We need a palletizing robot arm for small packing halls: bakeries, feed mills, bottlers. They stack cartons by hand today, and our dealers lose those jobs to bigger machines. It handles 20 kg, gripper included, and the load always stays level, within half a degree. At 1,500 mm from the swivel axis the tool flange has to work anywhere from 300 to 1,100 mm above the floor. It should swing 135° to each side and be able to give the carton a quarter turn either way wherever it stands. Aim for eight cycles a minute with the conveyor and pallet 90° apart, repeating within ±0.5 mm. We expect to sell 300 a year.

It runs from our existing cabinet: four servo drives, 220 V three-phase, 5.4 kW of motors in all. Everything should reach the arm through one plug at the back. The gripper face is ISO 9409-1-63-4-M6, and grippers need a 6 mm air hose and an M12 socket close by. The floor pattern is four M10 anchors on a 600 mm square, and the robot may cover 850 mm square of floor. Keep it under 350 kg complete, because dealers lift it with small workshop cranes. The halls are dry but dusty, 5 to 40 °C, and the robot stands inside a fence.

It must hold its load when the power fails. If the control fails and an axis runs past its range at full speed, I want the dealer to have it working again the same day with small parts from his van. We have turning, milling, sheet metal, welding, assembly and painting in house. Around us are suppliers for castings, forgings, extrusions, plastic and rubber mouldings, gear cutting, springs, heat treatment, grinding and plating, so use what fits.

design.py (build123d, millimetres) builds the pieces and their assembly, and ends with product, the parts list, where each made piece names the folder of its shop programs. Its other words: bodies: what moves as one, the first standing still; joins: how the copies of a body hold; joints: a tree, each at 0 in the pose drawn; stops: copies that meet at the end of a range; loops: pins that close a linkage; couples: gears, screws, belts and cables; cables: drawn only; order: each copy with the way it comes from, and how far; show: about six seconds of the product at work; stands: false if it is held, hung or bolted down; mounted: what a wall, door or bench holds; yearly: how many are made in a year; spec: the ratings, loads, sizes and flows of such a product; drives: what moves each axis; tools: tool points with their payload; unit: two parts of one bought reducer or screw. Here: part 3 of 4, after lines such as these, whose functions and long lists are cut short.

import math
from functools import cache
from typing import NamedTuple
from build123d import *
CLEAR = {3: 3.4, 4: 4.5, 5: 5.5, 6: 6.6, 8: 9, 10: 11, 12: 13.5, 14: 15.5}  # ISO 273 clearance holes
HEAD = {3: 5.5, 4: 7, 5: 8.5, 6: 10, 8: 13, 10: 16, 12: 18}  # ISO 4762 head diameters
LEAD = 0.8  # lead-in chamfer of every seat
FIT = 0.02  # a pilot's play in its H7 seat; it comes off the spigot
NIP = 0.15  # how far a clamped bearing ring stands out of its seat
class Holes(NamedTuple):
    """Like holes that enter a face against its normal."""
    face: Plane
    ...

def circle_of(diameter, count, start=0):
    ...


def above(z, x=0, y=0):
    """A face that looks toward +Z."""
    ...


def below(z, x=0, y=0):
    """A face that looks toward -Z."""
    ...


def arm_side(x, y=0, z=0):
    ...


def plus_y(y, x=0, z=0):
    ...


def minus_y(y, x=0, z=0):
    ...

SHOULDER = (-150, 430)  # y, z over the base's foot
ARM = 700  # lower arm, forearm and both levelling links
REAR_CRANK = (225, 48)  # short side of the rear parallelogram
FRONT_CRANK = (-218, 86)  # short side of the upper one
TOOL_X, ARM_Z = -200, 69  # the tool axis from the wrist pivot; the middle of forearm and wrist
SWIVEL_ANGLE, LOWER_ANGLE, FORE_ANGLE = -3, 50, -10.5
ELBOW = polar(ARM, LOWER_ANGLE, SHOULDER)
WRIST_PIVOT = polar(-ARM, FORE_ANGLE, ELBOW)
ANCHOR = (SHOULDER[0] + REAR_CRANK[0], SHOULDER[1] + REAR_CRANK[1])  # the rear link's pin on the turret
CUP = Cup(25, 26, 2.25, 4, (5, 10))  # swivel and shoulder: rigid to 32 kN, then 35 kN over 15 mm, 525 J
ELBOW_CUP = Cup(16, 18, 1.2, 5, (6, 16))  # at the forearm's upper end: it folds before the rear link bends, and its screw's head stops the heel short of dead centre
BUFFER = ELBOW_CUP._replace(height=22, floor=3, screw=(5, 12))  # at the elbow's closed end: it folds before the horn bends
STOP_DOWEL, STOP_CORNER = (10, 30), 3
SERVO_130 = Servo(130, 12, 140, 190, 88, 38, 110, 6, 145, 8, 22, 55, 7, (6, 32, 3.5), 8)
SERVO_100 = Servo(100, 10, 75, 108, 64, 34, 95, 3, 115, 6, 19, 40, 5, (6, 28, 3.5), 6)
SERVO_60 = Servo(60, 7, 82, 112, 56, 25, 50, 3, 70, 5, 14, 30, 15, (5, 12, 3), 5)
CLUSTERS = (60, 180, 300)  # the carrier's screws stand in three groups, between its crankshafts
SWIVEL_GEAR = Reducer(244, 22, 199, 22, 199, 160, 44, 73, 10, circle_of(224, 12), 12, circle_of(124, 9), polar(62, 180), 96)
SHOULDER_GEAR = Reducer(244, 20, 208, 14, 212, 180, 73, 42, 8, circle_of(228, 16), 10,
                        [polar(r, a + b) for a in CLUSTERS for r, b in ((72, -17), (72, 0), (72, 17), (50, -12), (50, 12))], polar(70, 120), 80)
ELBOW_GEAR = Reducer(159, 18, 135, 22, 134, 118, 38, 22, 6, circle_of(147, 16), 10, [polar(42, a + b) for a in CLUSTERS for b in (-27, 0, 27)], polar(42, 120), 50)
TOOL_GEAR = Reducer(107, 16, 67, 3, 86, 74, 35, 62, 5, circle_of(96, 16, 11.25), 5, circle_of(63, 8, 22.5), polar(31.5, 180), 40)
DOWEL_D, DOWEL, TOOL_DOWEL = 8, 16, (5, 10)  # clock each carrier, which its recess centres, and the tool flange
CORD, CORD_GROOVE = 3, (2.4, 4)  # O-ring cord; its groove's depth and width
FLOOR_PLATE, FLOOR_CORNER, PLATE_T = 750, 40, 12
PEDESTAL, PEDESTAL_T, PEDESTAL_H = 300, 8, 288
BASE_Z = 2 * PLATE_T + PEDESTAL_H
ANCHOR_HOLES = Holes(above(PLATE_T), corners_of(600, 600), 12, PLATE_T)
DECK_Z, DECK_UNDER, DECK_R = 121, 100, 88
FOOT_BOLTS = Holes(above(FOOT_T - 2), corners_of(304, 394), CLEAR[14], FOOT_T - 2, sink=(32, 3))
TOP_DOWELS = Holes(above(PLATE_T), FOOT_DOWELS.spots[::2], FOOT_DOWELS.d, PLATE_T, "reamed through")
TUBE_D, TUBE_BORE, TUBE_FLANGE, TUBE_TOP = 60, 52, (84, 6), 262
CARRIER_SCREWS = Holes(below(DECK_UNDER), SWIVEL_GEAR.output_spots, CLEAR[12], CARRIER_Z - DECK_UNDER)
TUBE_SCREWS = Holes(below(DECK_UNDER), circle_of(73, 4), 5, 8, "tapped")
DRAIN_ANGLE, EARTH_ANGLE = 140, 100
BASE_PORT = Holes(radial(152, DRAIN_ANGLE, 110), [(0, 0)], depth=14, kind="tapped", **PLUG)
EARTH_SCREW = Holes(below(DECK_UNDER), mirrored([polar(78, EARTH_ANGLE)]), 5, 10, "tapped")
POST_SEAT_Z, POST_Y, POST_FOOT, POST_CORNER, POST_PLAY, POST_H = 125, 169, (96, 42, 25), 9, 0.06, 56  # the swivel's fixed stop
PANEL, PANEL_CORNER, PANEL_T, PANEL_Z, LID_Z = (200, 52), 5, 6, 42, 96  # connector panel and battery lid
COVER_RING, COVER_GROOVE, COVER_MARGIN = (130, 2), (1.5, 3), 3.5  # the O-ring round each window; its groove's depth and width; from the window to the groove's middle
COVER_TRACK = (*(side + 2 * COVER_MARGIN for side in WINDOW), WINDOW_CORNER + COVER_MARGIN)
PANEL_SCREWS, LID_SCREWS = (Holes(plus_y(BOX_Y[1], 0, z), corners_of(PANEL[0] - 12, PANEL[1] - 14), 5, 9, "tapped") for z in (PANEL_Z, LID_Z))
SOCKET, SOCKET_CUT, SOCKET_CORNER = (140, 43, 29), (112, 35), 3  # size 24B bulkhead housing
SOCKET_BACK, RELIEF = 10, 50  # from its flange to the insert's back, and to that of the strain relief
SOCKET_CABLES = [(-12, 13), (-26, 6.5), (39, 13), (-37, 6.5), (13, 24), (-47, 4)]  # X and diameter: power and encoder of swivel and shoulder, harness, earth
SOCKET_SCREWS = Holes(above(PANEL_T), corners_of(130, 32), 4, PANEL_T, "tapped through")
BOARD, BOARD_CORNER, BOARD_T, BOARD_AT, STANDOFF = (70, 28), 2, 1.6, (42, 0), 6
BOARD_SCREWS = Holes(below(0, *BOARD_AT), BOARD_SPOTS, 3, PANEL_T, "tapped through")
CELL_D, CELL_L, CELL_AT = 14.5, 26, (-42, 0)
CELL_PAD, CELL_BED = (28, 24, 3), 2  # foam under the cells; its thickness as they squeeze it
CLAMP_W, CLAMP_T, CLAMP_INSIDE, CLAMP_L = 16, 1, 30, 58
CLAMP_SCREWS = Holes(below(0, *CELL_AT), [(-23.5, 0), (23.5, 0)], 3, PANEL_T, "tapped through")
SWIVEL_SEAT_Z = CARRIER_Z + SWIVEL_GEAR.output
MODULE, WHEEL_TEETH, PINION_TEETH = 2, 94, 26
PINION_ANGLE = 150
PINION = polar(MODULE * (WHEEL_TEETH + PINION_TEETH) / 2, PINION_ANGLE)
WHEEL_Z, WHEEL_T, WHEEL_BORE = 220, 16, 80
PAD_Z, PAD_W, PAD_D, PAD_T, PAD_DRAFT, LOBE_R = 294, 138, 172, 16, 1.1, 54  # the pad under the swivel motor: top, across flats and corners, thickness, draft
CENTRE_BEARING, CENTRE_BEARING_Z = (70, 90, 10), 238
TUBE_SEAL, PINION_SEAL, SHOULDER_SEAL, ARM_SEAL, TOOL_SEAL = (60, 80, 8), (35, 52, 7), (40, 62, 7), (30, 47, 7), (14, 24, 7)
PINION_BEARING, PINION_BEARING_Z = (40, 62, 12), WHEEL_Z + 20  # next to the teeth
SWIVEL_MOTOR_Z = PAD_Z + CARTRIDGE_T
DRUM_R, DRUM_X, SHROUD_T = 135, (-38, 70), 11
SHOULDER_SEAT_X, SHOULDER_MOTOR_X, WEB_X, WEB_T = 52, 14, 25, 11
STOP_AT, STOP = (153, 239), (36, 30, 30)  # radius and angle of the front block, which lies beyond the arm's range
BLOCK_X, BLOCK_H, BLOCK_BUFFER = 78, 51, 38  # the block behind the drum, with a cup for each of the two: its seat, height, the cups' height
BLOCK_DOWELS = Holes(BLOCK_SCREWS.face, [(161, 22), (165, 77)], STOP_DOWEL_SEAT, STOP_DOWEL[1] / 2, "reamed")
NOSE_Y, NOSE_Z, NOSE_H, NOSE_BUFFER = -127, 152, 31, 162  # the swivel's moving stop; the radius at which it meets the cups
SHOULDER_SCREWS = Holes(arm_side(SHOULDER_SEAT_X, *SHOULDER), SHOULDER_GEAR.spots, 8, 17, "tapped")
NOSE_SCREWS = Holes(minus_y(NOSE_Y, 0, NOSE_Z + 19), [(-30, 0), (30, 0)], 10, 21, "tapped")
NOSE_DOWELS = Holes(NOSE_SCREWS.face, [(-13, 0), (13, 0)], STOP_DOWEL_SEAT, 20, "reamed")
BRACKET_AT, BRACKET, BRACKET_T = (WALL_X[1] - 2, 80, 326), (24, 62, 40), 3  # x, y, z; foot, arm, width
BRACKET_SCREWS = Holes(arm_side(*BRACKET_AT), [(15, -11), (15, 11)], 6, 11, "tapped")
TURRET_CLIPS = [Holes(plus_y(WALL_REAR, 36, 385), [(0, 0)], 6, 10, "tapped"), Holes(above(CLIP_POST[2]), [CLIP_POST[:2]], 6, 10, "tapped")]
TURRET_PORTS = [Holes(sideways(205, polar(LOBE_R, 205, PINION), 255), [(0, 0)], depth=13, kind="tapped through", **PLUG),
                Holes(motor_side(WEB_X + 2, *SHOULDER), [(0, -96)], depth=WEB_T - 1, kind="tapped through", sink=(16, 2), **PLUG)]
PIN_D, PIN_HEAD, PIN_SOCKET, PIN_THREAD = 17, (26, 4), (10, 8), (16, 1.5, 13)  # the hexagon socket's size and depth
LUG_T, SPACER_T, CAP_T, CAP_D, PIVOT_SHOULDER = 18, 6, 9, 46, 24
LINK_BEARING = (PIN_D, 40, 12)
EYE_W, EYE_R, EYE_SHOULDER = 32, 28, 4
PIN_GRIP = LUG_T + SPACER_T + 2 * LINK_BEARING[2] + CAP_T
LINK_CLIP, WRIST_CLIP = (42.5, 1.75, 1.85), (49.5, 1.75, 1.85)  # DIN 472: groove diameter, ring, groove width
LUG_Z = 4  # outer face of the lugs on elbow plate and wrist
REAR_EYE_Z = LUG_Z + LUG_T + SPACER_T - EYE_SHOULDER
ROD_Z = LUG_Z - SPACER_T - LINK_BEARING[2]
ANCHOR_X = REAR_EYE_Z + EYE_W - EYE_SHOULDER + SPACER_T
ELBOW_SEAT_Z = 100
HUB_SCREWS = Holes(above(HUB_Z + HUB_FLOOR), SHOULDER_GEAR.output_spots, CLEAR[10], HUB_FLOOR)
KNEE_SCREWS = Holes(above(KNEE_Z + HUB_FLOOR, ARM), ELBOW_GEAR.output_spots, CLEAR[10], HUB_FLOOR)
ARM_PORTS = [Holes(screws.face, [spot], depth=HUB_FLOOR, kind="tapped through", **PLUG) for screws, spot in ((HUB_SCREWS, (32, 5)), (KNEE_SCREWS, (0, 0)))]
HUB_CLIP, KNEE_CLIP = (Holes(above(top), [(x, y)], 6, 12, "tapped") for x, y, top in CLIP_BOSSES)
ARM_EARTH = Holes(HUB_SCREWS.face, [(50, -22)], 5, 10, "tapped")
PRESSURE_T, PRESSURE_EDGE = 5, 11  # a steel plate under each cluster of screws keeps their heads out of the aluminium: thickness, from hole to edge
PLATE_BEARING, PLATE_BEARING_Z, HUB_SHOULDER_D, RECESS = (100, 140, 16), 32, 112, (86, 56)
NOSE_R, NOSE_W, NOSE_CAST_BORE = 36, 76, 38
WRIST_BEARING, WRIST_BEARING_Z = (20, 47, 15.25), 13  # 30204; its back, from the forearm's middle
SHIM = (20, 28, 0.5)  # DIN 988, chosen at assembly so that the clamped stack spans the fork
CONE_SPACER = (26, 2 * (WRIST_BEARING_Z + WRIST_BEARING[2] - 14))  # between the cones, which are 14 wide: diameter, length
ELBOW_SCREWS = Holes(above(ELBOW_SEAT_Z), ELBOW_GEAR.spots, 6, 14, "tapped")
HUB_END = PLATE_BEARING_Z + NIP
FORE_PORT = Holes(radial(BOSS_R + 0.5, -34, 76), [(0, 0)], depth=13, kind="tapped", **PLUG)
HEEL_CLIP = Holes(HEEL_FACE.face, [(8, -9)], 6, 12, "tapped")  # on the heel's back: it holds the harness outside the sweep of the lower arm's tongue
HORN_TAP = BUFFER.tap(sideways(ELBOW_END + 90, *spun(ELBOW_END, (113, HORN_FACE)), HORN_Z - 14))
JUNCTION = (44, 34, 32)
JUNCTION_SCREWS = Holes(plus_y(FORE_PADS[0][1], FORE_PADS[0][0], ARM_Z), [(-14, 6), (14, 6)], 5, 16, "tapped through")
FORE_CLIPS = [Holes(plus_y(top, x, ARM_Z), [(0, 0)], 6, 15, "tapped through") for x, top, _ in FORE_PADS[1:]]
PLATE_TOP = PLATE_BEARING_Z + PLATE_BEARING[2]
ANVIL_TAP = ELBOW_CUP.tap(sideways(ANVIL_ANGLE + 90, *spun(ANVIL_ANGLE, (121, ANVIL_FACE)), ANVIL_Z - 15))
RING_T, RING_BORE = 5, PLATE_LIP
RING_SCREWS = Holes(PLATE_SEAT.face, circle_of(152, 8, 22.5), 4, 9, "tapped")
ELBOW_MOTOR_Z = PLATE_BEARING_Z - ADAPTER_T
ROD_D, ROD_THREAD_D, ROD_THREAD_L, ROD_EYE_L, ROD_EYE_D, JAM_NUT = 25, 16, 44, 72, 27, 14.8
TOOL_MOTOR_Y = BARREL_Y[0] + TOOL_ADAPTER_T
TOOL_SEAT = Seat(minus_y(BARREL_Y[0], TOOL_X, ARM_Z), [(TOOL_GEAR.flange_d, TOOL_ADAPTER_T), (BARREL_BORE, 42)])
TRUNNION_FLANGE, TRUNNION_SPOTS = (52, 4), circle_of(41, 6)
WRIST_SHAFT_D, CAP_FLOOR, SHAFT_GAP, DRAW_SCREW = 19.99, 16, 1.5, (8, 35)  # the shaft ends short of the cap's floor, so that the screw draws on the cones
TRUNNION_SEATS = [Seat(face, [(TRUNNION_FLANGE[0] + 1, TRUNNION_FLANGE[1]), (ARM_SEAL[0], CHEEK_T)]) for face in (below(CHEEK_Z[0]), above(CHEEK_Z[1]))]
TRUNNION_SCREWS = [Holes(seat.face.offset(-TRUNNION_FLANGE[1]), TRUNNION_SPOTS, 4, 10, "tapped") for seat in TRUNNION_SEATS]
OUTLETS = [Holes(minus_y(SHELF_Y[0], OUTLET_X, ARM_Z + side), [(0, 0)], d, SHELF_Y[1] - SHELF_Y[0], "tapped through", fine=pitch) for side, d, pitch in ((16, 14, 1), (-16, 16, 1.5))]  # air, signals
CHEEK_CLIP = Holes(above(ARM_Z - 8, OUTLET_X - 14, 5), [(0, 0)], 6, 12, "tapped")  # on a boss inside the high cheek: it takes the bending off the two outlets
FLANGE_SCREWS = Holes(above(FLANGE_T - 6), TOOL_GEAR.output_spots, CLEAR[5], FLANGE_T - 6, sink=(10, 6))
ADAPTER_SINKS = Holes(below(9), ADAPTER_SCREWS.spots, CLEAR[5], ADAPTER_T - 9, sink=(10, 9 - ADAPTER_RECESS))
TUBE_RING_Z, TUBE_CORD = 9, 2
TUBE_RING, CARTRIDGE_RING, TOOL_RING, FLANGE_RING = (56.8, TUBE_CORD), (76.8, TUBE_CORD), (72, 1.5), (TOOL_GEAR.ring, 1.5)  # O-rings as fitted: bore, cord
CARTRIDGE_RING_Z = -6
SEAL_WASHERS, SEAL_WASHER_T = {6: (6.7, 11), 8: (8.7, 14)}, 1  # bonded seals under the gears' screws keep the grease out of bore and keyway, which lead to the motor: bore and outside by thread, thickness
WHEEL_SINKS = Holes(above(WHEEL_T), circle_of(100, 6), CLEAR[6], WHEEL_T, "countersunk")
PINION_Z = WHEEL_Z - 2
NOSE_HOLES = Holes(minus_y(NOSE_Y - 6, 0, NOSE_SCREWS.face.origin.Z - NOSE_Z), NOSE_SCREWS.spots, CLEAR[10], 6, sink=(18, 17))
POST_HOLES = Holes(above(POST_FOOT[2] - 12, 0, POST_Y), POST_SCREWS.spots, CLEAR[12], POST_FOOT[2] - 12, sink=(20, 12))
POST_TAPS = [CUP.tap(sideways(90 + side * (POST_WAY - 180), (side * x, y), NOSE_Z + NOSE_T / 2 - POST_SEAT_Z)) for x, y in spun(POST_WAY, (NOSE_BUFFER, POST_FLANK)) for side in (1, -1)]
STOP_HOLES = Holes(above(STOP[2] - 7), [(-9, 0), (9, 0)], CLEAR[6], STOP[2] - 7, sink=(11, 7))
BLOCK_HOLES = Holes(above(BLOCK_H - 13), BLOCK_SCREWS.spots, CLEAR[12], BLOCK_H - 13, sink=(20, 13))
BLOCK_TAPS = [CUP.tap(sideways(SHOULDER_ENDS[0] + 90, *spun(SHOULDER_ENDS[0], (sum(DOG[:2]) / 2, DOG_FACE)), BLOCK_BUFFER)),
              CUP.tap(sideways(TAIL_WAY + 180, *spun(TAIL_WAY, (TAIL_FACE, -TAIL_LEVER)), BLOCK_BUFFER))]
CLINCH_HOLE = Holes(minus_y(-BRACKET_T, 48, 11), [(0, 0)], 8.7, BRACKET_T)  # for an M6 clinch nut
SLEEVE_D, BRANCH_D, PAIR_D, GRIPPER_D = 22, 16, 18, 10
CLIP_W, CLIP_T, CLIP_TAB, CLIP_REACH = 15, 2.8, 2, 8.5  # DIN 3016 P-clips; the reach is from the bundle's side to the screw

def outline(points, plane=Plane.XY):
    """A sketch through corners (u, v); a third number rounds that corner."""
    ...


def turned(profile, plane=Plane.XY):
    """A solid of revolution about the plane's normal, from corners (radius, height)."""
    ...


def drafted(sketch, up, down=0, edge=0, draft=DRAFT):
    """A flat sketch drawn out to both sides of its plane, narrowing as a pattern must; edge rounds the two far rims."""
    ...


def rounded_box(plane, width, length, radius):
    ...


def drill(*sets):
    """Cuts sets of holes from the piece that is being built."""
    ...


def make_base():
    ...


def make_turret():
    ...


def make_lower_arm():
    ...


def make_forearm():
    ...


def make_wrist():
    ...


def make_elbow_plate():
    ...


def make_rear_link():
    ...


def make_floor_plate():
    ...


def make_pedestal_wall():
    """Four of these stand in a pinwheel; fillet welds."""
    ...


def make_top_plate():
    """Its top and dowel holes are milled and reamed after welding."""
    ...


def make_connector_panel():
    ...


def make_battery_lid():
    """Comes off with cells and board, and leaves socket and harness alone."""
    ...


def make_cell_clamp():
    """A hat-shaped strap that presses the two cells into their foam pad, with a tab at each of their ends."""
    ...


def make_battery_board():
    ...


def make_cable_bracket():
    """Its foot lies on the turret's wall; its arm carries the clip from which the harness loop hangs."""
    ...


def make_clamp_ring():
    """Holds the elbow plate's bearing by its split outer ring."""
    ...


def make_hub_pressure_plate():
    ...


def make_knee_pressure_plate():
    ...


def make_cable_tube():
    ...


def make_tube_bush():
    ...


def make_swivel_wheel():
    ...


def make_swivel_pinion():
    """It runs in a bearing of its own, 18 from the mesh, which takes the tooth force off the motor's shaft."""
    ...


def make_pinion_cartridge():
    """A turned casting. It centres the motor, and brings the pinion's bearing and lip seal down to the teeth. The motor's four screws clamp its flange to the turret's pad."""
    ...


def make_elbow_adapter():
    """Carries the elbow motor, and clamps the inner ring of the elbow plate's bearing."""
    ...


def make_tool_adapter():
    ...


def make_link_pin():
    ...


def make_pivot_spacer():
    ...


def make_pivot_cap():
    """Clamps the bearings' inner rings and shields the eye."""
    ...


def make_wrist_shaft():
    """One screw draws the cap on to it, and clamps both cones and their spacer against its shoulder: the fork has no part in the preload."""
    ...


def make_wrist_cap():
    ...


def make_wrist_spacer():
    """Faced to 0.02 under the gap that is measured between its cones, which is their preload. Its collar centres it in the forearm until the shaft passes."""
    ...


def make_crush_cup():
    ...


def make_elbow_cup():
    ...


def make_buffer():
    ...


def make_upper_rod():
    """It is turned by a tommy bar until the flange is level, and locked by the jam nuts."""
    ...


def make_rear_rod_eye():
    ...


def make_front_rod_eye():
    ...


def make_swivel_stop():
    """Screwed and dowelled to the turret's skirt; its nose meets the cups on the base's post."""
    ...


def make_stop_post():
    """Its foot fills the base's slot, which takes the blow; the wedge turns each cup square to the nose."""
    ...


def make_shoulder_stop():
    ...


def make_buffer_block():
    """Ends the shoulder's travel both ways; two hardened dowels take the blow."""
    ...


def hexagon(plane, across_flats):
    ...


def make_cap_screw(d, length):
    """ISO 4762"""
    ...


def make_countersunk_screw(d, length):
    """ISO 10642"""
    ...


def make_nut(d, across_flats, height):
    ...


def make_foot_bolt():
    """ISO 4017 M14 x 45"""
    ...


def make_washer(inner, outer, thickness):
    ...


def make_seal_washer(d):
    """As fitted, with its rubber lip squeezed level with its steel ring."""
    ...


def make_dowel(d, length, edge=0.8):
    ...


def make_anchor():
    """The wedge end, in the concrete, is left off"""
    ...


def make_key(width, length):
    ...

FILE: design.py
def make_bearing_ring(size, outer):
    """One ring of a bearing (bore, outside, width); the rolling elements go with the outer ring."""
    bore_d, outside, width = size
    parting = bore_d + 0.32 * (outside - bore_d)
    with BuildPart() as ring:
        if outer:
            r, shield = parting / 2 + 0.05, outside / 2 - 0.11 * (outside - bore_d)
            add(turned([(r, 0.3), (shield, 0.3), (shield, 0), (outside / 2, 0), (outside / 2, width), (shield, width), (shield, width - 0.3), (r, width - 0.3)]))
        else:
            add(make_washer(bore_d, parting, width))
    return ring.part


def make_floating_ring(size, outer):
    """One ring of a bearing whose outer ring slides in its seat, and is located by the balls alone. Their row is drawn as a ring"""
    bore_d, outside, width = size
    row, ball = bore_d / 2 + 0.24 * (outside - bore_d), 0.15 * (outside - bore_d)
    with BuildPart() as ring:
        add(make_bearing_ring(size, outer))
        with Locations((0, 0, width / 2)):
            Torus(row, ball) if outer else Torus(row, ball + 0.05, mode=Mode.SUBTRACT)
    return ring.part


def make_taper_ring(outer):
    """30204: the outer ring's back lies on z = 0, the inner ring's at its full width."""
    with BuildPart() as ring:
        if outer:
            add(turned([(18.2, 0), (23, 0), (23.5, 0.5), (23.5, 12), (21, 12)]))
        else:
            add(turned([(10, 1.25), (13, 1.25), (13, 3), (18.4, 1.1), (20.85, 11.6), (19.5, 13), (16, 13), (16, 15.25), (10, 15.25)]))
    return ring.part


def make_circlip(groove_d, thickness):
    """DIN 472, sprung into its groove"""
    outer, wide = groove_d / 2, 0.09 * groove_d
    with BuildPart() as clip:
        with BuildSketch():
            Circle(outer)
            with Locations((0, -0.2 * wide)):
                Circle(outer - 0.8 * wide, mode=Mode.SUBTRACT)
            with Locations((0, 3.2 - outer)):
                SlotOverall(17, 4.6)
            Circle(outer, mode=Mode.INTERSECT)
            Rectangle(6.8, groove_d, align=(Align.CENTER, Align.MAX), mode=Mode.SUBTRACT)
            with Locations((-5.9, 3.4 - outer), (5.9, 3.4 - outer)):
                Circle(1, mode=Mode.SUBTRACT)
        extrude(amount=thickness)
    return clip.part


def make_lip_seal(size):
    """DIN 3760 A: the air side lies on z = 0."""
    r, h, w = size[0] / 2, (size[1] - size[0]) / 2, size[2]
    ring = [(0.93, 0), (1, 0.1), (1, 0.9), (0.93, 1), (0.76, 1), (0.72, 0.28)]
    lip = [(0.3, 0.28), (0.3, 0.56), (0.4, 0.66), (0.3, 0.95), (0.23, 0.95), (0, 0.72), (0.205, 0.28), (0.22, 0)]
    with BuildPart() as seal:
        add(turned([(r + a * h, b * w) for a, b in ring] + [(r + a * w, b * w) for a, b in lip]))
    return seal.part


def make_o_ring(inner, cord=CORD):
    with BuildPart() as ring:
        Torus((inner + cord) / 2, cord / 2)
    return ring.part


def make_cover_o_ring():
    """As it lies in its groove round a window."""
    with BuildPart() as ring:
        with BuildSketch(arm_side(0, COVER_TRACK[1] / 2)):
            Circle(COVER_RING[1] / 2)
        sweep(path=rounded_box(Plane.XY, *COVER_TRACK).wire())
    return ring.part


def make_grease_plug():
    """DIN 906 M10 x 1; it seals in its tapered thread, which is drawn plain."""
    with BuildPart() as plug:
        add(turned([(0, -8), (4.3, -8), (5, -7.3), (5, -0.6), (4.4, 0), (0, 0)]))
        extrude(hexagon(Plane.XY, 5), -4, mode=Mode.SUBTRACT)
    return plug.part


def make_clinch_nut():
    with BuildPart() as nut:
        add(turned([(3, -0.9), (CLINCH_HOLE.d / 2, -0.9), (CLINCH_HOLE.d / 2, 0), (5.5, 0), (5.5, 4), (3, 4)]))
    return nut.part


LUG_END, LUG_WIRE = 21.8, 2.8  # where the wire leaves the earth lug: from the screw, over the ring's face
CONTACT_WASHER = (5.3, 11, 1)  # between the copper lug and the aluminium arm


def make_earth_lug():
    """A crimp ring terminal with its sleeve; the wire leaves along +X."""
    with BuildPart() as lug:
        with BuildSketch():
            Circle(4.75)
            Rectangle(10, 4.8, align=(Align.MIN, Align.CENTER))
            Circle(2.65, mode=Mode.SUBTRACT)
        extrude(amount=1)
        add(turned([(0, 8.3), (3.35, 8.3), (3.35, LUG_END), (0, LUG_END)], arm_side(0, 0, LUG_WIRE)))
    return lug.part


def make_cell_pad():
    with BuildPart() as pad:
        Box(*CELL_PAD, align=(Align.CENTER, Align.CENTER, Align.MIN))
    return pad.part


AIR_UNION, SIGNAL_OUTLET = (17, 10, 18), (20, 4, 15)  # head's width and height; the threaded barrel's length


def make_air_union():
    """A push-in bulkhead union for 6 mm hose; its hexagon bears on z = 0."""
    flats, height, barrel = AIR_UNION
    with BuildPart() as union:
        extrude(hexagon(Plane.XY, flats), height / 2)
        add(turned([(0, -barrel), (OUTLETS[0].d / 2, -barrel), (OUTLETS[0].d / 2, 0), (6, 0), (6, height), (0, height)]))
        add(turned([(0, -barrel), (3, -barrel), (3, 11 - barrel), (2, 11 - barrel), (2, height - 11), (3, height - 11), (3, height), (0, height)]), mode=Mode.SUBTRACT)
    return union.part


def make_signal_outlet():
    """An M12 panel socket; its flange bears on z = 0."""
    d, height, barrel = SIGNAL_OUTLET
    with BuildPart() as socket:
        add(turned([(0, -barrel), (OUTLETS[1].d / 2, -barrel), (OUTLETS[1].d / 2, 0), (d / 2, 0), (d / 2, height), (6, height), (6, height - 9), (4.2, height - 9), (4.2, height - 0.5), (0, height - 0.5)]))
    return socket.part


def make_p_clip(d):
    """The screw is at the origin; the bundle runs along Y."""
    loop, half = plus_y(0, -CLIP_REACH - d / 2, d / 2 + CLIP_T), CLIP_W / 2 + 1.2
    with BuildPart() as clip:
        extrude(outline([(-CLIP_REACH - d / 2 + 2, 0), (7.5, 0), (7.5, CLIP_TAB), (-CLIP_REACH - d / 2 + 2, CLIP_TAB)], Plane.XZ), CLIP_W / 2, both=True)
        add(turned([(d / 2, -half), (d / 2 + CLIP_T, -half), (d / 2 + CLIP_T, half), (d / 2, half)], loop))
        Cylinder(3.2, 3 * CLIP_TAB, mode=Mode.SUBTRACT)
    return clip.part


def make_standoff():
    with BuildPart() as standoff:
        extrude(hexagon(Plane.XY, 5.5), STANDOFF)
        Cylinder(1.5, 6, align=(Align.CENTER, Align.CENTER, Align.MAX))
        add(turned([(0, 1), (1.5, 1), (1.5, STANDOFF), (0, STANDOFF)]), mode=Mode.SUBTRACT)
    return standoff.part


def make_base_socket():
    """A bulkhead housing with its insert, two latching levers, and a split bar behind it that grips the cables."""
    length, width, height = SOCKET
    with BuildPart() as socket:
        extrude(rounded_box(Plane.XY, length, width, 5), 5)
        extrude(rounded_box(Plane.XY, 120, width - 2, 6), height)
        extrude(rounded_box(Plane.XY, SOCKET_CUT[0] - 2, SOCKET_CUT[1] - 2, 3), -SOCKET_BACK)
        extrude(outline([(14, -SOCKET_BACK), (16, -SOCKET_BACK), (16, -RELIEF), (-16, -RELIEF), (-16, 8 - RELIEF), (14, 8 - RELIEF)], arm_side(-53)), 106)
        drill(*[Holes(below(-RELIEF), [(x, 0)], d, 8) for x, d in SOCKET_CABLES])
        for side in (-1, 1):
            extrude(outline([(side * 26, 10, 3), (side * 40, 10, 3), (side * 58, 40, 3), (side * 46, 44, 3)], Plane.XZ), width / 2 + 2, both=True)
        extrude(rounded_box(above(height - 8), 112, width - 8, 4), 30, mode=Mode.SUBTRACT)
        with Locations(above(height - 8)), GridLocations(8.5, 14, 12, 2):
            Cylinder(1.25, 12)
        drill(Holes(above(5), SOCKET_SCREWS.spots, CLEAR[4], 5))
    return socket.part


def make_junction():
    """The moulded Y piece where the harness parts for the elbow and wrist motors."""
    length, width, height = JUNCTION
    with BuildPart() as junction:
        extrude(rounded_box(Plane.XY, length, width, 4), 4)
        add(drafted(rounded_box(above(4, 0, -19), length, 38, 6), height - 4, edge=5))
        drill(Holes(above(4), JUNCTION_SCREWS.spots, CLEAR[5], 4))
    return junction.part


# ---- Servo motors: the flange's face is z = 0, the shaft points to +z, the sockets to -y
POWER_PLUG, SIGNAL_PLUG = (23, 28, 20), (17, 22, 15)  # thread, coupling nut, cable outlet
SOCKET_H, SOCKET_THREAD, PLUG_RISE, PLUG_REACH = 16, 9, 34, 36
FLUTE, CAP_BOX = (5, 1), 28  # width and depth of the frames' flutes; width of the box on the encoder's cap that carries its socket


def servo_section(servo, z, less=0):
    width = servo.frame - 4 * (servo.frame > 60) - less
    with BuildSketch(above(z)) as section:
        RectangleRounded(width, width, 0.1 * width)
        with Locations(circle_of(servo.circle + 6, 4, 45)):
            Circle(HEAD[servo.screw] / 2 + 4.5, mode=Mode.SUBTRACT)  # room for the key at each corner
    return section.sketch.faces().sort_by(SortBy.AREA)[-1]


def socket_faces(servo):
    """Where the power and the encoder plug seat. The 60 frame has one socket for both, on its end."""
    if servo.frame == 60:
        return [below(-servo.length - servo.cap - SOCKET_H + SOCKET_THREAD)]
    rise = SOCKET_H - SOCKET_THREAD
    return [minus_y(-servo.frame / 2 + 2 - rise, 0, 20 - servo.stator), minus_y(-servo.cap_d / 2 - rise - 8, 0, -servo.length - servo.cap / 2)]


def socket_on(face, plug, foot):
    return turned([(0, -foot), (plug[1] / 2, -foot), (plug[1] / 2, 0), (plug[0] / 2, 0), (plug[0] / 2, SOCKET_THREAD), (0, SOCKET_THREAD)], face)


def make_servo_stator(servo):
    """Flange, frame, stator pack and both shaft bearings."""
    journal, air = servo.shaft_d / 2 + 3.05, 0.27 * servo.frame + 0.5
    with BuildPart() as stator:
        extrude(rounded_box(Plane.XY, servo.frame, servo.frame, 0.11 * servo.frame), -servo.flange)
        extrude(servo_section(servo, -servo.flange), servo.flange - servo.stator)
        if servo.frame > 60:  # two flutes along each side of the frame
            with BuildSketch(above(-servo.flange)), PolarLocations(servo.frame / 2 - 2, 4), GridLocations(1, 0.36 * servo.frame, 1, 2):
                Rectangle(2 * FLUTE[1], FLUTE[0])
            extrude(amount=servo.flange - servo.stator, mode=Mode.SUBTRACT)
        add(turned([(0, 0), (servo.spigot_d / 2 - FIT / 2, 0), (servo.spigot_d / 2 - FIT / 2, servo.spigot - 0.5), (servo.spigot_d / 2 - 0.5, servo.spigot), (0, servo.spigot)]))
        add(turned([(0, 10), (journal, 10), (journal, -servo.flange), (air, -servo.flange), (air, 10 - servo.stator), (journal, 10 - servo.stator), (journal, -servo.stator), (0, -servo.stator)]), mode=Mode.SUBTRACT)
        if servo.frame > 60:
            add(socket_on(socket_faces(servo)[0], POWER_PLUG, 9))
        drill(Holes(Plane.XY, servo.spots, CLEAR[servo.screw], servo.flange))
    return stator.part


def make_servo_brake(servo):
    """The spring-applied brake, with room for the disc that turns with the shaft."""
    journal, disc = servo.shaft_d / 2 + 3.3, 0.3 * servo.frame + 0.5
    with BuildPart() as brake:
        extrude(servo_section(servo, -servo.stator, 1), servo.stator - servo.length)
        chamfer(brake.faces().sort_by(Axis.Z)[0].edges(), 1.5)
        add(turned([(0, -servo.stator), (disc, -servo.stator), (disc, -servo.stator - 7), (journal, -servo.stator - 7), (journal, -servo.length), (0, -servo.length)]), mode=Mode.SUBTRACT)
    return brake.part


def make_servo_encoder(servo):
    """The ribbed cap with the encoder's read head."""
    r, end = servo.cap_d / 2, -servo.length - servo.cap
    with BuildPart() as cap:
        if servo.frame > 60:
            add(turned([(0, -servo.length), (r, -servo.length), (r, end + 7), (r - 10, end), (0, end)]))
            with Locations(above(end)), PolarLocations(r, 24, 7.5):
                Box(4, 3, 2 * (servo.cap - 8), mode=Mode.SUBTRACT)
            extrude(rounded_box(socket_faces(servo)[-1].offset(-3), CAP_BOX, servo.cap - 6, 3), -20)
        else:
            extrude(servo_section(servo, -servo.length, 2), -servo.cap)
        add(socket_on(socket_faces(servo)[-1], SIGNAL_PLUG, 19 if servo.frame > 60 else 8))
        add(turned([(0, -servo.length), (r - 9, -servo.length), (r - 9, -servo.length - 14), (0, -servo.length - 14)]), mode=Mode.SUBTRACT)
    return cap.part


def key_place(servo):
    return Plane((servo.shaft_d / 2 - servo.key[2], 0, servo.shaft - 3 - servo.key[1] / 2), (0, 0, 1), (1, 0, 0))


def shaft_tap(servo):
    return Holes(above(servo.shaft), [(0, 0)], servo.end_screw, 2.4 * servo.end_screw, "tapped")


def make_servo_rotor(servo):
    """Shaft, magnet drum, brake disc and code disc."""
    r, journal, drum, disc, code = servo.shaft_d / 2 - 0.005, servo.shaft_d / 2 + 3, 0.27 * servo.frame, 0.3 * servo.frame, servo.cap_d / 2 - 11
    front, rear = -servo.flange - 0.1, 10.1 - servo.stator
    nose = [(r, servo.spigot), (journal, servo.spigot)] if servo.collar > servo.spigot + 4 else [(r, servo.collar), (journal, servo.collar)]
    with BuildPart() as rotor:
        add(turned([(0, servo.shaft), (r - LEAD, servo.shaft), (r, servo.shaft - LEAD), *nose, (journal, front), (drum, front), (drum, rear), (journal, rear),
                    (journal, -servo.stator - 1), (disc, -servo.stator - 1), (disc, -servo.stator - 6), (journal, -servo.stator - 6), (journal, -servo.length - 7),
                    (code, -servo.length - 7), (code, -servo.length - 9), (0, -servo.length - 9)]))
        with BuildSketch(key_place(servo)):
            SlotOverall(servo.key[1], servo.key[0])
        extrude(amount=10, mode=Mode.SUBTRACT)
        drill(shaft_tap(servo))
    return rotor.part


def make_plug(size, angled=True):
    """A keyed circular plug with a coupling nut; the angled one's cable leaves along +X."""
    thread, nut, outlet = size
    with BuildPart() as plug:
        add(turned([(thread / 2, 0), (nut / 2, 0), (nut / 2, 16), (nut / 2 - 3, 18), (nut / 2 - 3, PLUG_RISE - 8 * (not angled)), (0, PLUG_RISE - 8 * (not angled)), (0, SOCKET_THREAD + 1), (thread / 2, SOCKET_THREAD + 1)]))
        if angled:
            add(turned([(0, 2 - nut / 2), (nut / 2 - 2, 2 - nut / 2, nut / 2 - 6), (nut / 2 - 2, 18), (nut / 2 - 1, 19), (nut / 2 - 1, 28), (outlet / 2, 30), (outlet / 2, PLUG_REACH), (0, PLUG_REACH)], arm_side(0, 0, PLUG_RISE)))
    return plug.part


# ---- Reducers: the flange's seat is z = 0, the output looks toward +z. Pins, discs, cranks and main bearings aren't drawn
def spigot_ring(gear):
    """Bore and height of the O-ring in the spigot's groove."""
    return gear.spigot_d - 2 * CORD_GROOVE[0], -gear.spigot / 2


def face_ring(gear, cord=CORD):
    """Bore and height of the O-ring in the output's face."""
    return gear.ring, gear.output - 0.3 * cord


def make_reducer_case(gear):
    spigot, inner, wide, end = (gear.spigot_d - FIT) / 2, gear.output_d / 2 + 0.09, CORD_GROOVE[1], gear.output - 5
    root, z = spigot_ring(gear)[0] / 2, spigot_ring(gear)[1]
    with BuildPart() as case:
        add(turned([(inner, -gear.spigot), (spigot - LEAD, -gear.spigot), (spigot, LEAD - gear.spigot), (spigot, z - wide / 2), (root, z - wide / 2), (root, z + wide / 2),
                    (spigot, z + wide / 2), (spigot, 0), (gear.flange_d / 2, 0), (gear.flange_d / 2, gear.flange - 1), (gear.flange_d / 2 - 1, gear.flange), (gear.body_d / 2, gear.flange),
                    (gear.body_d / 2, end - 1), (gear.body_d / 2 - 1, end), (inner, end), (inner, gear.flange), (inner - 8, gear.flange), (inner - 8, 0), (inner, 0)]))
        drill(Holes(above(gear.flange), gear.spots, CLEAR[gear.screw], gear.flange))
    return case.part


def carrier_taps(gear):
    return Holes(above(gear.output), gear.output_spots, gear.output_screw, 21 if gear is not TOOL_GEAR else 10, "tapped")


def make_reducer_carrier(gear, stem=0):
    """stem: where the input gear's sleeve ends, if the bore narrows there."""
    r, outer, back, ring = gear.bore / 2, (gear.output_d - FIT) / 2, 2 - gear.spigot, (gear.ring + CORD) / 2
    deep, wide = CORD_GROOVE
    inside = [(13, gear.output), (13, stem), (r, stem)] if stem else [(r, gear.output)]
    with BuildPart() as carrier:
        add(turned([(r, back), (outer, back), (outer, -0.05), (outer - 8, -0.05), (outer - 8, gear.flange + 0.05), (outer, gear.flange + 0.05), (outer, gear.output - LEAD), (outer - LEAD, gear.output),
                    (ring + wide / 2, gear.output), (ring + wide / 2, gear.output - deep), (ring - wide / 2, gear.output - deep), (ring - wide / 2, gear.output), *inside]))
        drill(carrier_taps(gear), Holes(above(gear.output), [gear.dowel], DOWEL_D, DOWEL / 2, "reamed"))
    return carrier.part


def make_input_gear(servo, sleeve_d, sleeve_end, stem_d, end):
    """The reducer's sun gear or wave generator, keyed to the motor's shaft; z is measured from the motor's flange."""
    r, hole = servo.shaft_d / 2, CLEAR[servo.end_screw] / 2
    with BuildPart() as gear:
        add(turned([(r, servo.collar), (sleeve_d / 2, servo.collar), (sleeve_d / 2, sleeve_end - 2), (sleeve_d / 2 - LEAD, sleeve_end), (stem_d / 2, sleeve_end), (stem_d / 2, end),
                    (hole, end), (hole, servo.shaft), (r, servo.shaft)]))
        with Locations((0, 0, servo.collar)):
            Box(r + servo.key[0] - servo.key[2] + 0.3, servo.key[0], servo.shaft - servo.collar, align=(Align.MIN, Align.CENTER, Align.MIN), mode=Mode.SUBTRACT)
    return gear.part


CENTRE_TAPS = Holes(above(WHEEL_Z), WHEEL_SINKS.spots, 6, 12, "tapped through")


def make_centre_gear():
    """The hollow input of the swivel's reducer, with a flange for the wheel."""
    r, journal, top = TUBE_D / 2 + 1.5, CENTRE_BEARING[0] / 2, CENTRE_BEARING_Z + CENTRE_BEARING[2]
    with BuildPart() as gear:
        add(turned([(r, 150), (36.4, 150), (36.4, 182.1), (44, 182.1), (44, 188), (37, 190), (37, WHEEL_Z - 12), (57, WHEEL_Z - 12), (57, WHEEL_Z), (WHEEL_BORE / 2 - FIT / 2, WHEEL_Z),
                    (WHEEL_BORE / 2 - FIT / 2, CENTRE_BEARING_Z - 2), (journal + 2.5, CENTRE_BEARING_Z - 2), (journal + 2.5, CENTRE_BEARING_Z), (journal, CENTRE_BEARING_Z), (journal, top - LEAD), (journal - LEAD, top), (r, top)]))
        drill(CENTRE_TAPS)
    return gear.part


def make_wave_case():
    """Circular spline and the output bearing's outer ring."""
    gear = TOOL_GEAR
    spigot, inner, end = (gear.spigot_d - FIT) / 2, gear.output_d / 2 + 0.05, gear.output - 2
    with BuildPart() as case:
        add(turned([(31.1, -gear.spigot), (spigot - 0.5, -gear.spigot), (spigot, 0.5 - gear.spigot), (spigot, 0), (36, 0), (36, 1.2), (38.1, 1.2), (38.1, 0), (gear.flange_d / 2, 0), (gear.flange_d / 2, gear.flange),
                    (gear.body_d / 2, gear.flange), (gear.body_d / 2, end), (inner, end), (inner, 28), (inner + 3, 25), (inner, 22), (inner, 18), (31.1, 18)]))
        drill(Holes(above(gear.flange), gear.spots, CLEAR[gear.screw], gear.flange))
    return case.part


def make_wave_output():
    """Flexspline cup and the output bearing's inner ring."""
    gear, outer, ring = TOOL_GEAR, TOOL_GEAR.output_d / 2, TOOL_GEAR.ring / 2
    with BuildPart() as output:
        add(turned([(30, 0), (31, 0), (31, 18.1), (outer, 18.1), (outer, 22), (outer + 3, 25), (outer, 28), (outer, gear.output),
                    (ring + 2.1, gear.output), (ring + 2.1, gear.output - 1.2), (ring, gear.output - 1.2), (ring, gear.output), (gear.bore / 4, gear.output), (gear.bore / 4, 22), (30, 22)]))
        drill(carrier_taps(gear), Holes(above(gear.output), [gear.dowel], TOOL_DOWEL[0], TOOL_DOWEL[1] / 2, "reamed"))
    return output.part


# ---- Where each link lies
BASE = Pos(0, 0, BASE_Z)
TURRET = BASE * Rot(0, 0, SWIVEL_ANGLE)
FLIP = Rot(180, 0, 0)


def link_at(pivot, angle=0):
    return TURRET * Plane.YZ.location * Pos(*pivot) * Rot(0, 0, angle)


LOWER, FORE, PLATE, WRIST = link_at(SHOULDER, LOWER_ANGLE), link_at(ELBOW, FORE_ANGLE), link_at(ELBOW), link_at(WRIST_PIVOT)
REAR, ROD = link_at(ANCHOR, LOWER_ANGLE), PLATE * Pos(*FRONT_CRANK, ROD_Z) * Rot(0, 0, FORE_ANGLE)
PANEL_AT, LID_AT = BASE * PANEL_SCREWS.face.location, BASE * LID_SCREWS.face.location
SOCKET_AT, CELLS_AT = PANEL_AT * SOCKET_SCREWS.face.location, LID_AT * CLAMP_SCREWS.face.location

MOTORS = [TURRET * Pos(*PINION, SWIVEL_MOTOR_Z) * FLIP,
          TURRET * arm_side(SHOULDER_MOTOR_X, *SHOULDER).location,
          FORE * Pos(0, 0, ELBOW_MOTOR_Z),
          WRIST * minus_y(TOOL_MOTOR_Y, TOOL_X, ARM_Z).location]
SERVOS = [SERVO_130, SERVO_130, SERVO_100, SERVO_60]
GEARS = [SWIVEL_GEAR, SHOULDER_GEAR, ELBOW_GEAR, TOOL_GEAR]
CASES = [TURRET * Pos(0, 0, SWIVEL_SEAT_Z) * FLIP, TURRET * SHOULDER_SCREWS.face.location, FORE * ELBOW_SCREWS.face.location, WRIST * TOOL_SEAT.face.location]
CARRIERS = [BASE * Pos(0, 0, SWIVEL_SEAT_Z) * FLIP, LOWER * Pos(0, 0, SHOULDER_SEAT_X), LOWER * Pos(ARM, 0, ELBOW_SEAT_Z), CASES[3]]
FLANGE = CASES[3] * Pos(0, 0, TOOL_GEAR.output)
PINION_TURN = PINION_ANGLE + 180
PINION_AT = TURRET * Pos(*PINION) * Rot(0, 0, PINION_TURN)
WHEEL_AT = TURRET * Rot(0, 0, PINION_ANGLE + 180 / WHEEL_TEETH)
ROTORS = [PINION_AT * Pos(0, 0, SWIVEL_MOTOR_Z) * FLIP, *MOTORS[1:]]
SHOULDER_INPUT, ELBOW_INPUT, TOOL_INPUT = (40, 62, 24, 102), (30, 50, 20, 108), (59.8, 33, 20, 33.5)  # sleeve, its end, stem, its end
# The four link pivots, each from the lug's free face toward the cap, and where its pin's head bears
PIVOTS = [link_at(ANCHOR) * Pos(0, 0, ANCHOR_X + LUG_T) * FLIP, PLATE * Pos(*REAR_CRANK, LUG_Z),
          PLATE * Pos(*FRONT_CRANK, LUG_Z + LUG_T) * FLIP, WRIST * Pos(*FRONT_CRANK, LUG_Z + LUG_T) * FLIP]
HEADS = [place * (Pos(0, 0, PIN_GRIP) if k == 1 else FLIP) for k, place in enumerate(PIVOTS)]
EYES = [REAR * below(REAR_EYE_Z).location, REAR * below(REAR_EYE_Z, ARM).location, ROD * FLIP * Rot(0, 0, 180) * Pos(0, 0, EYE_W / 2), ROD * Pos(-ARM, 0) * FLIP * Pos(0, 0, EYE_W / 2)]
WRIST_SIDES = [FORE * below(ARM_Z, -ARM).location, FORE * above(ARM_Z, -ARM).location]
STOP_PLACE, BLOCK_AT = link_at(SHOULDER, STOP_AT[1]) * Pos(STOP_AT[0], 0, DRUM_X[1]) * Rot(0, 0, 180), link_at(SHOULDER) * Pos(0, 0, BLOCK_X)
POST_AT, CARTRIDGE_AT = BASE * Pos(0, 0, POST_SEAT_Z), TURRET * Pos(*PINION, PAD_Z)
EARTHS = [BASE * EARTH_SCREW.places()[0] * Rot(0, 0, -EARTH_ANGLE), LOWER * ARM_EARTH.places(CONTACT_WASHER[2])[0] * Rot(0, 0, -10)]
OUTLETS_AT = [WRIST * holes.places()[0] for holes in OUTLETS]
BRACKET_PLACE = TURRET * Pos(*BRACKET_AT)
CLIPS = [BRACKET_PLACE * CLINCH_HOLE.places()[0] * Rot(0, 0, 79), LOWER * HUB_CLIP.places()[0] * Rot(0, 0, 105), LOWER * KNEE_CLIP.places()[0] * Rot(0, 0, 85),
         *[FORE * holes.places()[0] * Rot(0, 0, 90) for holes in FORE_CLIPS], *[TURRET * holes.places()[0] * Rot(0, 0, turn) for holes, turn in zip(TURRET_CLIPS, (-8, 114))],
         FORE * HEEL_CLIP.places()[0] * Rot(0, 0, 220), WRIST * CHEEK_CLIP.places()[0] * Rot(0, 0, 180)]
JUNCTION_AT = FORE * JUNCTION_SCREWS.face.location
POWER_PLUGS = [MOTORS[k] * socket_faces(SERVOS[k])[0].location * Rot(0, 0, turn) for k, turn in enumerate((0, 0, 180))]
SIGNAL_PLUGS = [MOTORS[k] * socket_faces(SERVOS[k])[1].location * Rot(0, 0, turn) for k, turn in enumerate((0, 0, 180))]
TOOL_PLUG = MOTORS[3] * socket_faces(SERVO_60)[0].location


def on(frame, *sets, above=0):
    """The places of the screws in sets of holes on a piece, their heads so far above the holes' face."""
    return [frame * place for holes in sets for place in holes.places(above)]


def motor_screws(k):
    servo = SERVOS[k]
    return on(MOTORS[k], Holes(below(-servo.flange), servo.spots, servo.screw, 0))


def case_screws(k):
    gear = GEARS[k]
    return on(CASES[k], Holes(above(gear.flange), gear.spots, gear.screw, 0))


@cache
def screw(d, length):
    return make_cap_screw(d, length)


@cache
def piece(make, *sizes):
    return make(*sizes)


if __name__ == "__main__":
    assembly = Compound(children=[
        Location() * make_floor_plate(),  # Floor plate-1
        *[Rot(0, 0, 90 * k) * Pos(-PEDESTAL / 2, PEDESTAL_T - PEDESTAL / 2, PLATE_T) * Rot(90, 0, 0) * piece(make_pedestal_wall) for k in range(4)],  # Pedestal wall
        Pos(0, 0, BASE_Z - PLATE_T) * make_top_plate(),  # Top plate-1
        *[place * piece(make_anchor) for place in ANCHOR_HOLES.places(45 - PLATE_T)],  # Anchor
        *[place * piece(make_washer, 10.5, 20, 2) for place in ANCHOR_HOLES.places()],  # Anchor washer
        *[place * piece(make_nut, 10, 16, 8.4) for place in ANCHOR_HOLES.places(2)],  # Anchor nut
        BASE * make_base(),  # Base-1
        *[place * piece(make_foot_bolt) for place in on(BASE, FOOT_BOLTS)],  # Foot bolt
        *[place * FLIP * piece(make_nut, 14, 21, 12.8) for place in on(BASE, FOOT_BOLTS, above=-FOOT_BOLTS.depth - PLATE_T)],  # Foot nut
        *[BASE * Pos(x, y, -10) * piece(make_dowel, 12, 20, 1.2) for x, y in TOP_DOWELS.spots],  # Foot dowel
        BASE * Pos(0, 0, DECK_UNDER) * make_cable_tube(),  # Cable tube-1
        BASE * Pos(0, 0, DECK_UNDER + TUBE_RING_Z) * make_o_ring(*TUBE_RING),  # Tube O-ring-1
        *[place * screw(5, 12) for place in on(BASE, TUBE_SCREWS, above=TUBE_FLANGE[1])],  # Tube screw
        *[BASE * place * piece(make_tube_bush) for place in (Pos(0, 0, TUBE_TOP), Pos(0, 0, DECK_UNDER - TUBE_FLANGE[1]) * FLIP)],  # Tube bush
        LOWER * ARM_EARTH.places()[0] * make_washer(*CONTACT_WASHER),  # Contact washer-1
        *[place * piece(make_earth_lug) for place in EARTHS],  # Earth lug
        *[place * Pos(0, 0, 1) * piece(make_washer, 5.1, 9.2, 1.2) for place in EARTHS],  # Earth washer
        *[place * Pos(0, 0, 2.2) * screw(5, 10) for place in EARTHS],  # Earth screw
        POST_AT * make_stop_post(),  # Stop post-1
        *[place * screw(12, 35) for place in on(POST_AT, POST_HOLES)],  # Post screw
        *[place * piece(make_crush_cup) for place in on(POST_AT, *POST_TAPS) + on(BLOCK_AT, *BLOCK_TAPS)],  # Crush cup
        *[place * screw(*CUP.screw) for place in on(POST_AT, *POST_TAPS, above=CUP.floor) + on(BLOCK_AT, *BLOCK_TAPS, above=CUP.floor)],  # Crush cup screw
        *[place * Pos(0, 0, COVER_RING[1] / 2 - COVER_GROOVE[0]) * piece(make_cover_o_ring) for place in (PANEL_AT, LID_AT)],  # Cover O-ring
        PANEL_AT * make_connector_panel(),  # Connector panel-1
        *[place * screw(5, 12) for place in on(BASE, PANEL_SCREWS, above=PANEL_T) + on(FORE, JUNCTION_SCREWS, above=4) + on(BASE, LID_SCREWS, above=PANEL_T)],  # Screw M5x12
        SOCKET_AT * make_base_socket(),  # Base socket-1
        *[place * screw(4, 10) for place in on(PANEL_AT, SOCKET_SCREWS, above=5)],  # Socket screw
        LID_AT * make_battery_lid(),  # Battery lid-1
        *[place * piece(make_standoff) for place in on(LID_AT, BOARD_SCREWS)],  # Standoff
        LID_AT * BOARD_SCREWS.face.location * Pos(0, 0, STANDOFF) * make_battery_board(),  # Battery board-1
        CELLS_AT * make_cell_pad(),  # Cell pad-1
        *[CELLS_AT * Pos(x * (CELL_D + 0.2) / 2, CELL_L / 2, CELL_BED + CELL_D / 2) * Rot(90, 0, 0) * piece(make_dowel, CELL_D, CELL_L) for x in (-1, 1)],  # Encoder cell
        CELLS_AT * make_cell_clamp(),  # Cell clamp-1
        *[place * screw(3, 5) for place in on(LID_AT, BOARD_SCREWS, above=STANDOFF + BOARD_T) + on(LID_AT, CLAMP_SCREWS, above=CLAMP_T)],  # Screw M3x5

        TURRET * make_turret(),  # Turret-1
        CASES[0] * make_reducer_case(SWIVEL_GEAR),  # Swivel reducer case-1
        CARRIERS[0] * make_reducer_carrier(SWIVEL_GEAR),  # Swivel reducer carrier-1
        WHEEL_AT * make_centre_gear(),  # Swivel centre gear-1
        CASES[0] * Pos(0, 0, spigot_ring(SWIVEL_GEAR)[1]) * make_o_ring(spigot_ring(SWIVEL_GEAR)[0]),  # Swivel case O-ring-1
        CASES[0] * Pos(0, 0, face_ring(SWIVEL_GEAR)[1]) * make_o_ring(face_ring(SWIVEL_GEAR)[0]),  # Swivel face O-ring-1
        *[place * screw(10, 40) for place in case_screws(0)],  # Swivel case screw
        *[place * screw(12, 35) for place in on(BASE, CARRIER_SCREWS)],  # Swivel carrier screw
        *[CARRIERS[k] * Pos(*GEARS[k].dowel, GEARS[k].output - DOWEL / 2) * piece(make_dowel, DOWEL_D, DOWEL) for k in range(3)],  # Carrier dowel
        WHEEL_AT * Pos(0, 0, WHEEL_Z) * make_swivel_wheel(),  # Swivel wheel-1
        *[place * piece(make_countersunk_screw, 6, 25) for place in on(WHEEL_AT * Pos(0, 0, WHEEL_Z), WHEEL_SINKS)],  # Wheel screw
        TURRET * Pos(0, 0, CENTRE_BEARING_Z) * make_floating_ring(CENTRE_BEARING, True),  # Centre bearing outer-1
        TURRET * Pos(0, 0, CENTRE_BEARING_Z) * make_floating_ring(CENTRE_BEARING, False),  # Centre bearing inner-1
        TURRET * Pos(0, 0, CENTRE_BEARING_Z + 19) * FLIP * make_lip_seal(TUBE_SEAL),  # Swivel seal-1
        CARTRIDGE_AT * make_pinion_cartridge(),  # Pinion cartridge-1
        CARTRIDGE_AT * Pos(0, 0, CARTRIDGE_RING_Z) * make_o_ring(*CARTRIDGE_RING),  # Cartridge O-ring-1
        PINION_AT * Pos(0, 0, PINION_BEARING_Z + PINION_BEARING[2] + PINION_SEAL[2] + 2) * FLIP * make_lip_seal(PINION_SEAL),  # Pinion seal-1
        PINION_AT * Pos(0, 0, PINION_BEARING_Z) * make_floating_ring(PINION_BEARING, True),  # Pinion bearing outer-1
        PINION_AT * Pos(0, 0, PINION_BEARING_Z) * make_floating_ring(PINION_BEARING, False),  # Pinion bearing inner-1
        PINION_AT * Pos(0, 0, PINION_Z) * make_swivel_pinion(),  # Swivel pinion-1
        PINION_AT * Pos(0, 0, PINION_Z - 4) * make_washer(8.4, 32, 4),  # Pinion washer-1
        PINION_AT * Pos(0, 0, PINION_Z - 4) * FLIP * piece(make_seal_washer, 8),  # Seal washer M8-1
        PINION_AT * Pos(0, 0, PINION_Z - 4 - SEAL_WASHER_T) * FLIP * screw(8, 50),  # Pinion screw-1
        TURRET * Pos(0, 0, NOSE_Z) * make_swivel_stop(),  # Swivel stop-1
        *[place * screw(10, 25) for place in on(TURRET, NOSE_SCREWS, above=NOSE_HOLES.depth)],  # Swivel stop screw
        *[place * piece(make_dowel, *STOP_DOWEL) for holes in (NOSE_DOWELS, BLOCK_DOWELS) for place in on(TURRET, holes, above=-holes.depth)],  # Stop dowel
        *[MOTORS[k] * piece(make_servo_stator, SERVO_130) for k in (0, 1)],  # Servo 130 stator
        *[MOTORS[k] * piece(make_servo_brake, SERVO_130) for k in (0, 1)],  # Servo 130 brake
        *[MOTORS[k] * piece(make_servo_encoder, SERVO_130) for k in (0, 1)],  # Servo 130 encoder
        *[ROTORS[k] * piece(make_servo_rotor, SERVO_130) for k in (0, 1)],  # Servo 130 rotor
        *[ROTORS[k] * key_place(SERVO_130).location * piece(make_key, *SERVO_130.key[:2]) for k in (0, 1)],  # Key 6x32
        *[place * screw(8, 40) for place in motor_screws(0)],  # Cartridge screw
        *[place * screw(8, 25) for place in motor_screws(1)],  # Motor screw M8
        *[place * piece(make_plug, POWER_PLUG) for place in POWER_PLUGS],  # Power plug
        *[place * piece(make_plug, SIGNAL_PLUG) for place in SIGNAL_PLUGS],  # Encoder plug
        *[place * piece(make_grease_plug) for place in on(TURRET, TURRET_PORTS[0], above=-0.5) + on(TURRET, TURRET_PORTS[1]) + on(LOWER, *ARM_PORTS) + on(FORE, FORE_PORT, above=-0.5) + on(BASE, BASE_PORT, above=-2)],  # Grease plug
        BRACKET_PLACE * make_cable_bracket(),  # Cable bracket-1
        CLIPS[0] * Pos(0, 0, -BRACKET_T) * FLIP * make_clinch_nut(),  # Clinch nut-1
        *[place * screw(6, 12) for place in on(TURRET, BRACKET_SCREWS, above=BRACKET_T)],  # Bracket screw
        *[place * piece(make_p_clip, SLEEVE_D) for place in CLIPS[:3] + CLIPS[7:8]],  # Harness clip
        *[place * piece(make_p_clip, BRANCH_D) for place in CLIPS[3:5]],  # Branch clip
        *[place * piece(make_p_clip, PAIR_D) for place in CLIPS[5:7]],  # Motor cable clip
        CLIPS[8] * make_p_clip(GRIPPER_D),  # Wrist clip-1
        *[place * Pos(0, 0, CLIP_TAB) * screw(6, 10) for place in CLIPS],  # Clip screw

        CASES[1] * make_reducer_case(SHOULDER_GEAR),  # Shoulder reducer case-1
        CARRIERS[1] * make_reducer_carrier(SHOULDER_GEAR, 26),  # Shoulder reducer carrier-1
        ROTORS[1] * make_input_gear(SERVO_130, *SHOULDER_INPUT),  # Shoulder input gear-1
        ROTORS[1] * Pos(0, 0, SHOULDER_INPUT[3]) * piece(make_seal_washer, 8),  # Seal washer M8-2
        ROTORS[1] * Pos(0, 0, SHOULDER_INPUT[3] + SEAL_WASHER_T) * screw(8, 60),  # Shoulder gear screw-1
        MOTORS[1] * Pos(0, 0, 8) * make_lip_seal(SHOULDER_SEAL),  # Shoulder seal-1
        CASES[1] * Pos(0, 0, spigot_ring(SHOULDER_GEAR)[1]) * make_o_ring(spigot_ring(SHOULDER_GEAR)[0]),  # Shoulder case O-ring-1
        CASES[1] * Pos(0, 0, face_ring(SHOULDER_GEAR)[1]) * make_o_ring(face_ring(SHOULDER_GEAR)[0]),  # Shoulder face O-ring-1
        *[place * screw(8, 35) for place in case_screws(1)],  # Shoulder case screw
        STOP_PLACE * make_shoulder_stop(),  # Shoulder stop-1
        *[place * screw(6, 35) for place in on(STOP_PLACE, STOP_HOLES)],  # Shoulder stop screw
        BLOCK_AT * make_buffer_block(),  # Buffer block-1
        *[place * screw(12, 60) for place in on(BLOCK_AT, BLOCK_HOLES)],  # Block screw
        LOWER * make_lower_arm(),  # Lower arm-1
        *[LOWER * HUB_SCREWS.face.location * Rot(0, 0, angle) * piece(make_hub_pressure_plate) for angle in CLUSTERS],  # Hub pressure plate
        *[LOWER * KNEE_SCREWS.face.location * Rot(0, 0, angle) * piece(make_knee_pressure_plate) for angle in CLUSTERS],  # Knee pressure plate
        *[place * screw(10, 40) for place in on(LOWER, HUB_SCREWS, KNEE_SCREWS, above=PRESSURE_T)],  # Arm screw

        FORE * make_forearm(),  # Forearm-1
        FORE * HORN_TAP.face.location * make_buffer(),  # Buffer-1
        FORE * HORN_TAP.places(BUFFER.floor)[0] * screw(*BUFFER.screw),  # Buffer screw-1
        CASES[2] * make_reducer_case(ELBOW_GEAR),  # Elbow reducer case-1
        CARRIERS[2] * make_reducer_carrier(ELBOW_GEAR),  # Elbow reducer carrier-1
        ROTORS[2] * make_input_gear(SERVO_100, *ELBOW_INPUT),  # Elbow input gear-1
        ROTORS[2] * Pos(0, 0, ELBOW_INPUT[3]) * make_seal_washer(6),  # Seal washer M6-1
        ROTORS[2] * Pos(0, 0, ELBOW_INPUT[3] + SEAL_WASHER_T) * screw(6, 80),  # Elbow gear screw-1
        CASES[2] * Pos(0, 0, spigot_ring(ELBOW_GEAR)[1]) * make_o_ring(spigot_ring(ELBOW_GEAR)[0]),  # Elbow case O-ring-1
        CASES[2] * Pos(0, 0, face_ring(ELBOW_GEAR)[1]) * make_o_ring(face_ring(ELBOW_GEAR)[0]),  # Elbow face O-ring-1
        *[place * screw(6, 30) for place in case_screws(2)],  # Elbow case screw
        *[place * piece(make_lip_seal, ARM_SEAL) for place in [FORE * Pos(0, 0, HUB_END + 4)] + [side * Pos(0, 0, NOSE_W / 2) * FLIP for side in WRIST_SIDES]],  # Forearm seal
        PLATE * make_elbow_plate(),  # Elbow plate-1
        PLATE * ANVIL_TAP.face.location * make_elbow_cup(),  # Elbow cup-1
        PLATE * ANVIL_TAP.places(ELBOW_CUP.floor)[0] * screw(*ELBOW_CUP.screw),  # Elbow cup screw-1
        PLATE * Pos(0, 0, PLATE_BEARING_Z) * make_bearing_ring(PLATE_BEARING, True),  # Plate bearing outer-1
        FORE * Pos(0, 0, PLATE_BEARING_Z) * make_bearing_ring(PLATE_BEARING, False),  # Plate bearing inner-1
        PLATE * Pos(0, 0, PLATE_TOP) * make_clamp_ring(),  # Clamp ring-1
        *[place * piece(make_countersunk_screw, 4, 12) for place in on(PLATE, RING_SCREWS, above=NIP + RING_T) + on(WRIST, *TRUNNION_SCREWS, above=TRUNNION_FLANGE[1])],  # Countersunk screw
        MOTORS[2] * make_elbow_adapter(),  # Elbow adapter-1
        *[place * screw(5, 16) for place in on(MOTORS[2], ADAPTER_SINKS) + on(FLANGE, FLANGE_SCREWS) + motor_screws(3)],  # Screw M5x16
        MOTORS[2] * make_servo_stator(SERVO_100),  # Servo 100 stator-1
        MOTORS[2] * make_servo_brake(SERVO_100),  # Servo 100 brake-1
        MOTORS[2] * make_servo_encoder(SERVO_100),  # Servo 100 encoder-1
        ROTORS[2] * make_servo_rotor(SERVO_100),  # Servo 100 rotor-1
        ROTORS[2] * key_place(SERVO_100).location * make_key(*SERVO_100.key[:2]),  # Key 6x28-1
        *[place * screw(6, 20) for place in motor_screws(2)],  # Motor screw M6
        JUNCTION_AT * make_junction(),  # Harness junction-1

        REAR * make_rear_link(),  # Rear link-1
        ROD * Pos(-ARM / 2, 0) * Rot(0, 90, 0) * make_upper_rod(),  # Upper rod-1
        EYES[2] * Pos(0, 0, -EYE_W / 2) * make_rear_rod_eye(),  # Rear rod eye-1
        EYES[3] * Pos(0, 0, -EYE_W / 2) * make_front_rod_eye(),  # Front rod eye-1
        EYES[2] * arm_side(ROD_EYE_L, 0, -EYE_W / 2).location * make_nut(ROD_THREAD_D, 24, JAM_NUT),  # Rear jam nut-1
        EYES[3] * arm_side(ROD_EYE_L, 0, -EYE_W / 2).location * make_nut(ROD_THREAD_D, 24, JAM_NUT),  # Front jam nut-1
        *[place * piece(make_link_pin) for place in HEADS],  # Link pin
        *[place * Pos(0, 0, -PIN_GRIP) * FLIP * piece(make_nut, PIN_THREAD[0], 24, 8) for place in HEADS],  # Pin nut
        *[place * Pos(0, 0, LUG_T) * piece(make_pivot_spacer) for place in PIVOTS],  # Pivot spacer
        *[place * Pos(0, 0, PIN_GRIP) * FLIP * piece(make_pivot_cap) for place in PIVOTS],  # Pivot cap
        *[place * Pos(0, 0, LUG_T + SPACER_T + z) * piece(make_bearing_ring, LINK_BEARING, True) for place in PIVOTS for z in (0, LINK_BEARING[2])],  # Link bearing outer
        *[place * Pos(0, 0, LUG_T + SPACER_T + z) * piece(make_bearing_ring, LINK_BEARING, False) for place in PIVOTS for z in (0, LINK_BEARING[2])],  # Link bearing inner
        *[place * Pos(0, 0, -EYE_SHOULDER) * piece(make_circlip, *LINK_CLIP[:2]) for place in EYES],  # Link circlip

        WRIST * make_wrist(),  # Wrist-1
        *[side * Pos(0, 0, WRIST_BEARING_Z - WRIST_CLIP[1]) * piece(make_circlip, *WRIST_CLIP[:2]) for side in WRIST_SIDES],  # Wrist circlip
        *[side * Pos(0, 0, WRIST_BEARING_Z) * piece(make_taper_ring, True) for side in WRIST_SIDES],  # Wrist bearing outer
        *[side * Pos(0, 0, WRIST_BEARING_Z) * piece(make_taper_ring, False) for side in WRIST_SIDES],  # Wrist bearing inner
        WRIST * Pos(0, 0, ARM_Z - CONE_SPACER[1] / 2) * make_wrist_spacer(),  # Wrist spacer-1
        WRIST_SIDES[1] * Pos(0, 0, WRIST_BEARING_Z + WRIST_BEARING[2]) * make_washer(SHIM[0] + 0.06, *SHIM[1:]),  # Wrist shim-1
        WRIST * TRUNNION_SEATS[0].face.location * FLIP * make_wrist_shaft(),  # Wrist shaft-1
        WRIST * TRUNNION_SEATS[1].face.location * FLIP * make_wrist_cap(),  # Wrist cap-1
        WRIST * TRUNNION_SEATS[1].face.location * make_countersunk_screw(*DRAW_SCREW),  # Wrist shaft screw-1
        CASES[3] * FLIP * make_tool_adapter(),  # Tool adapter-1
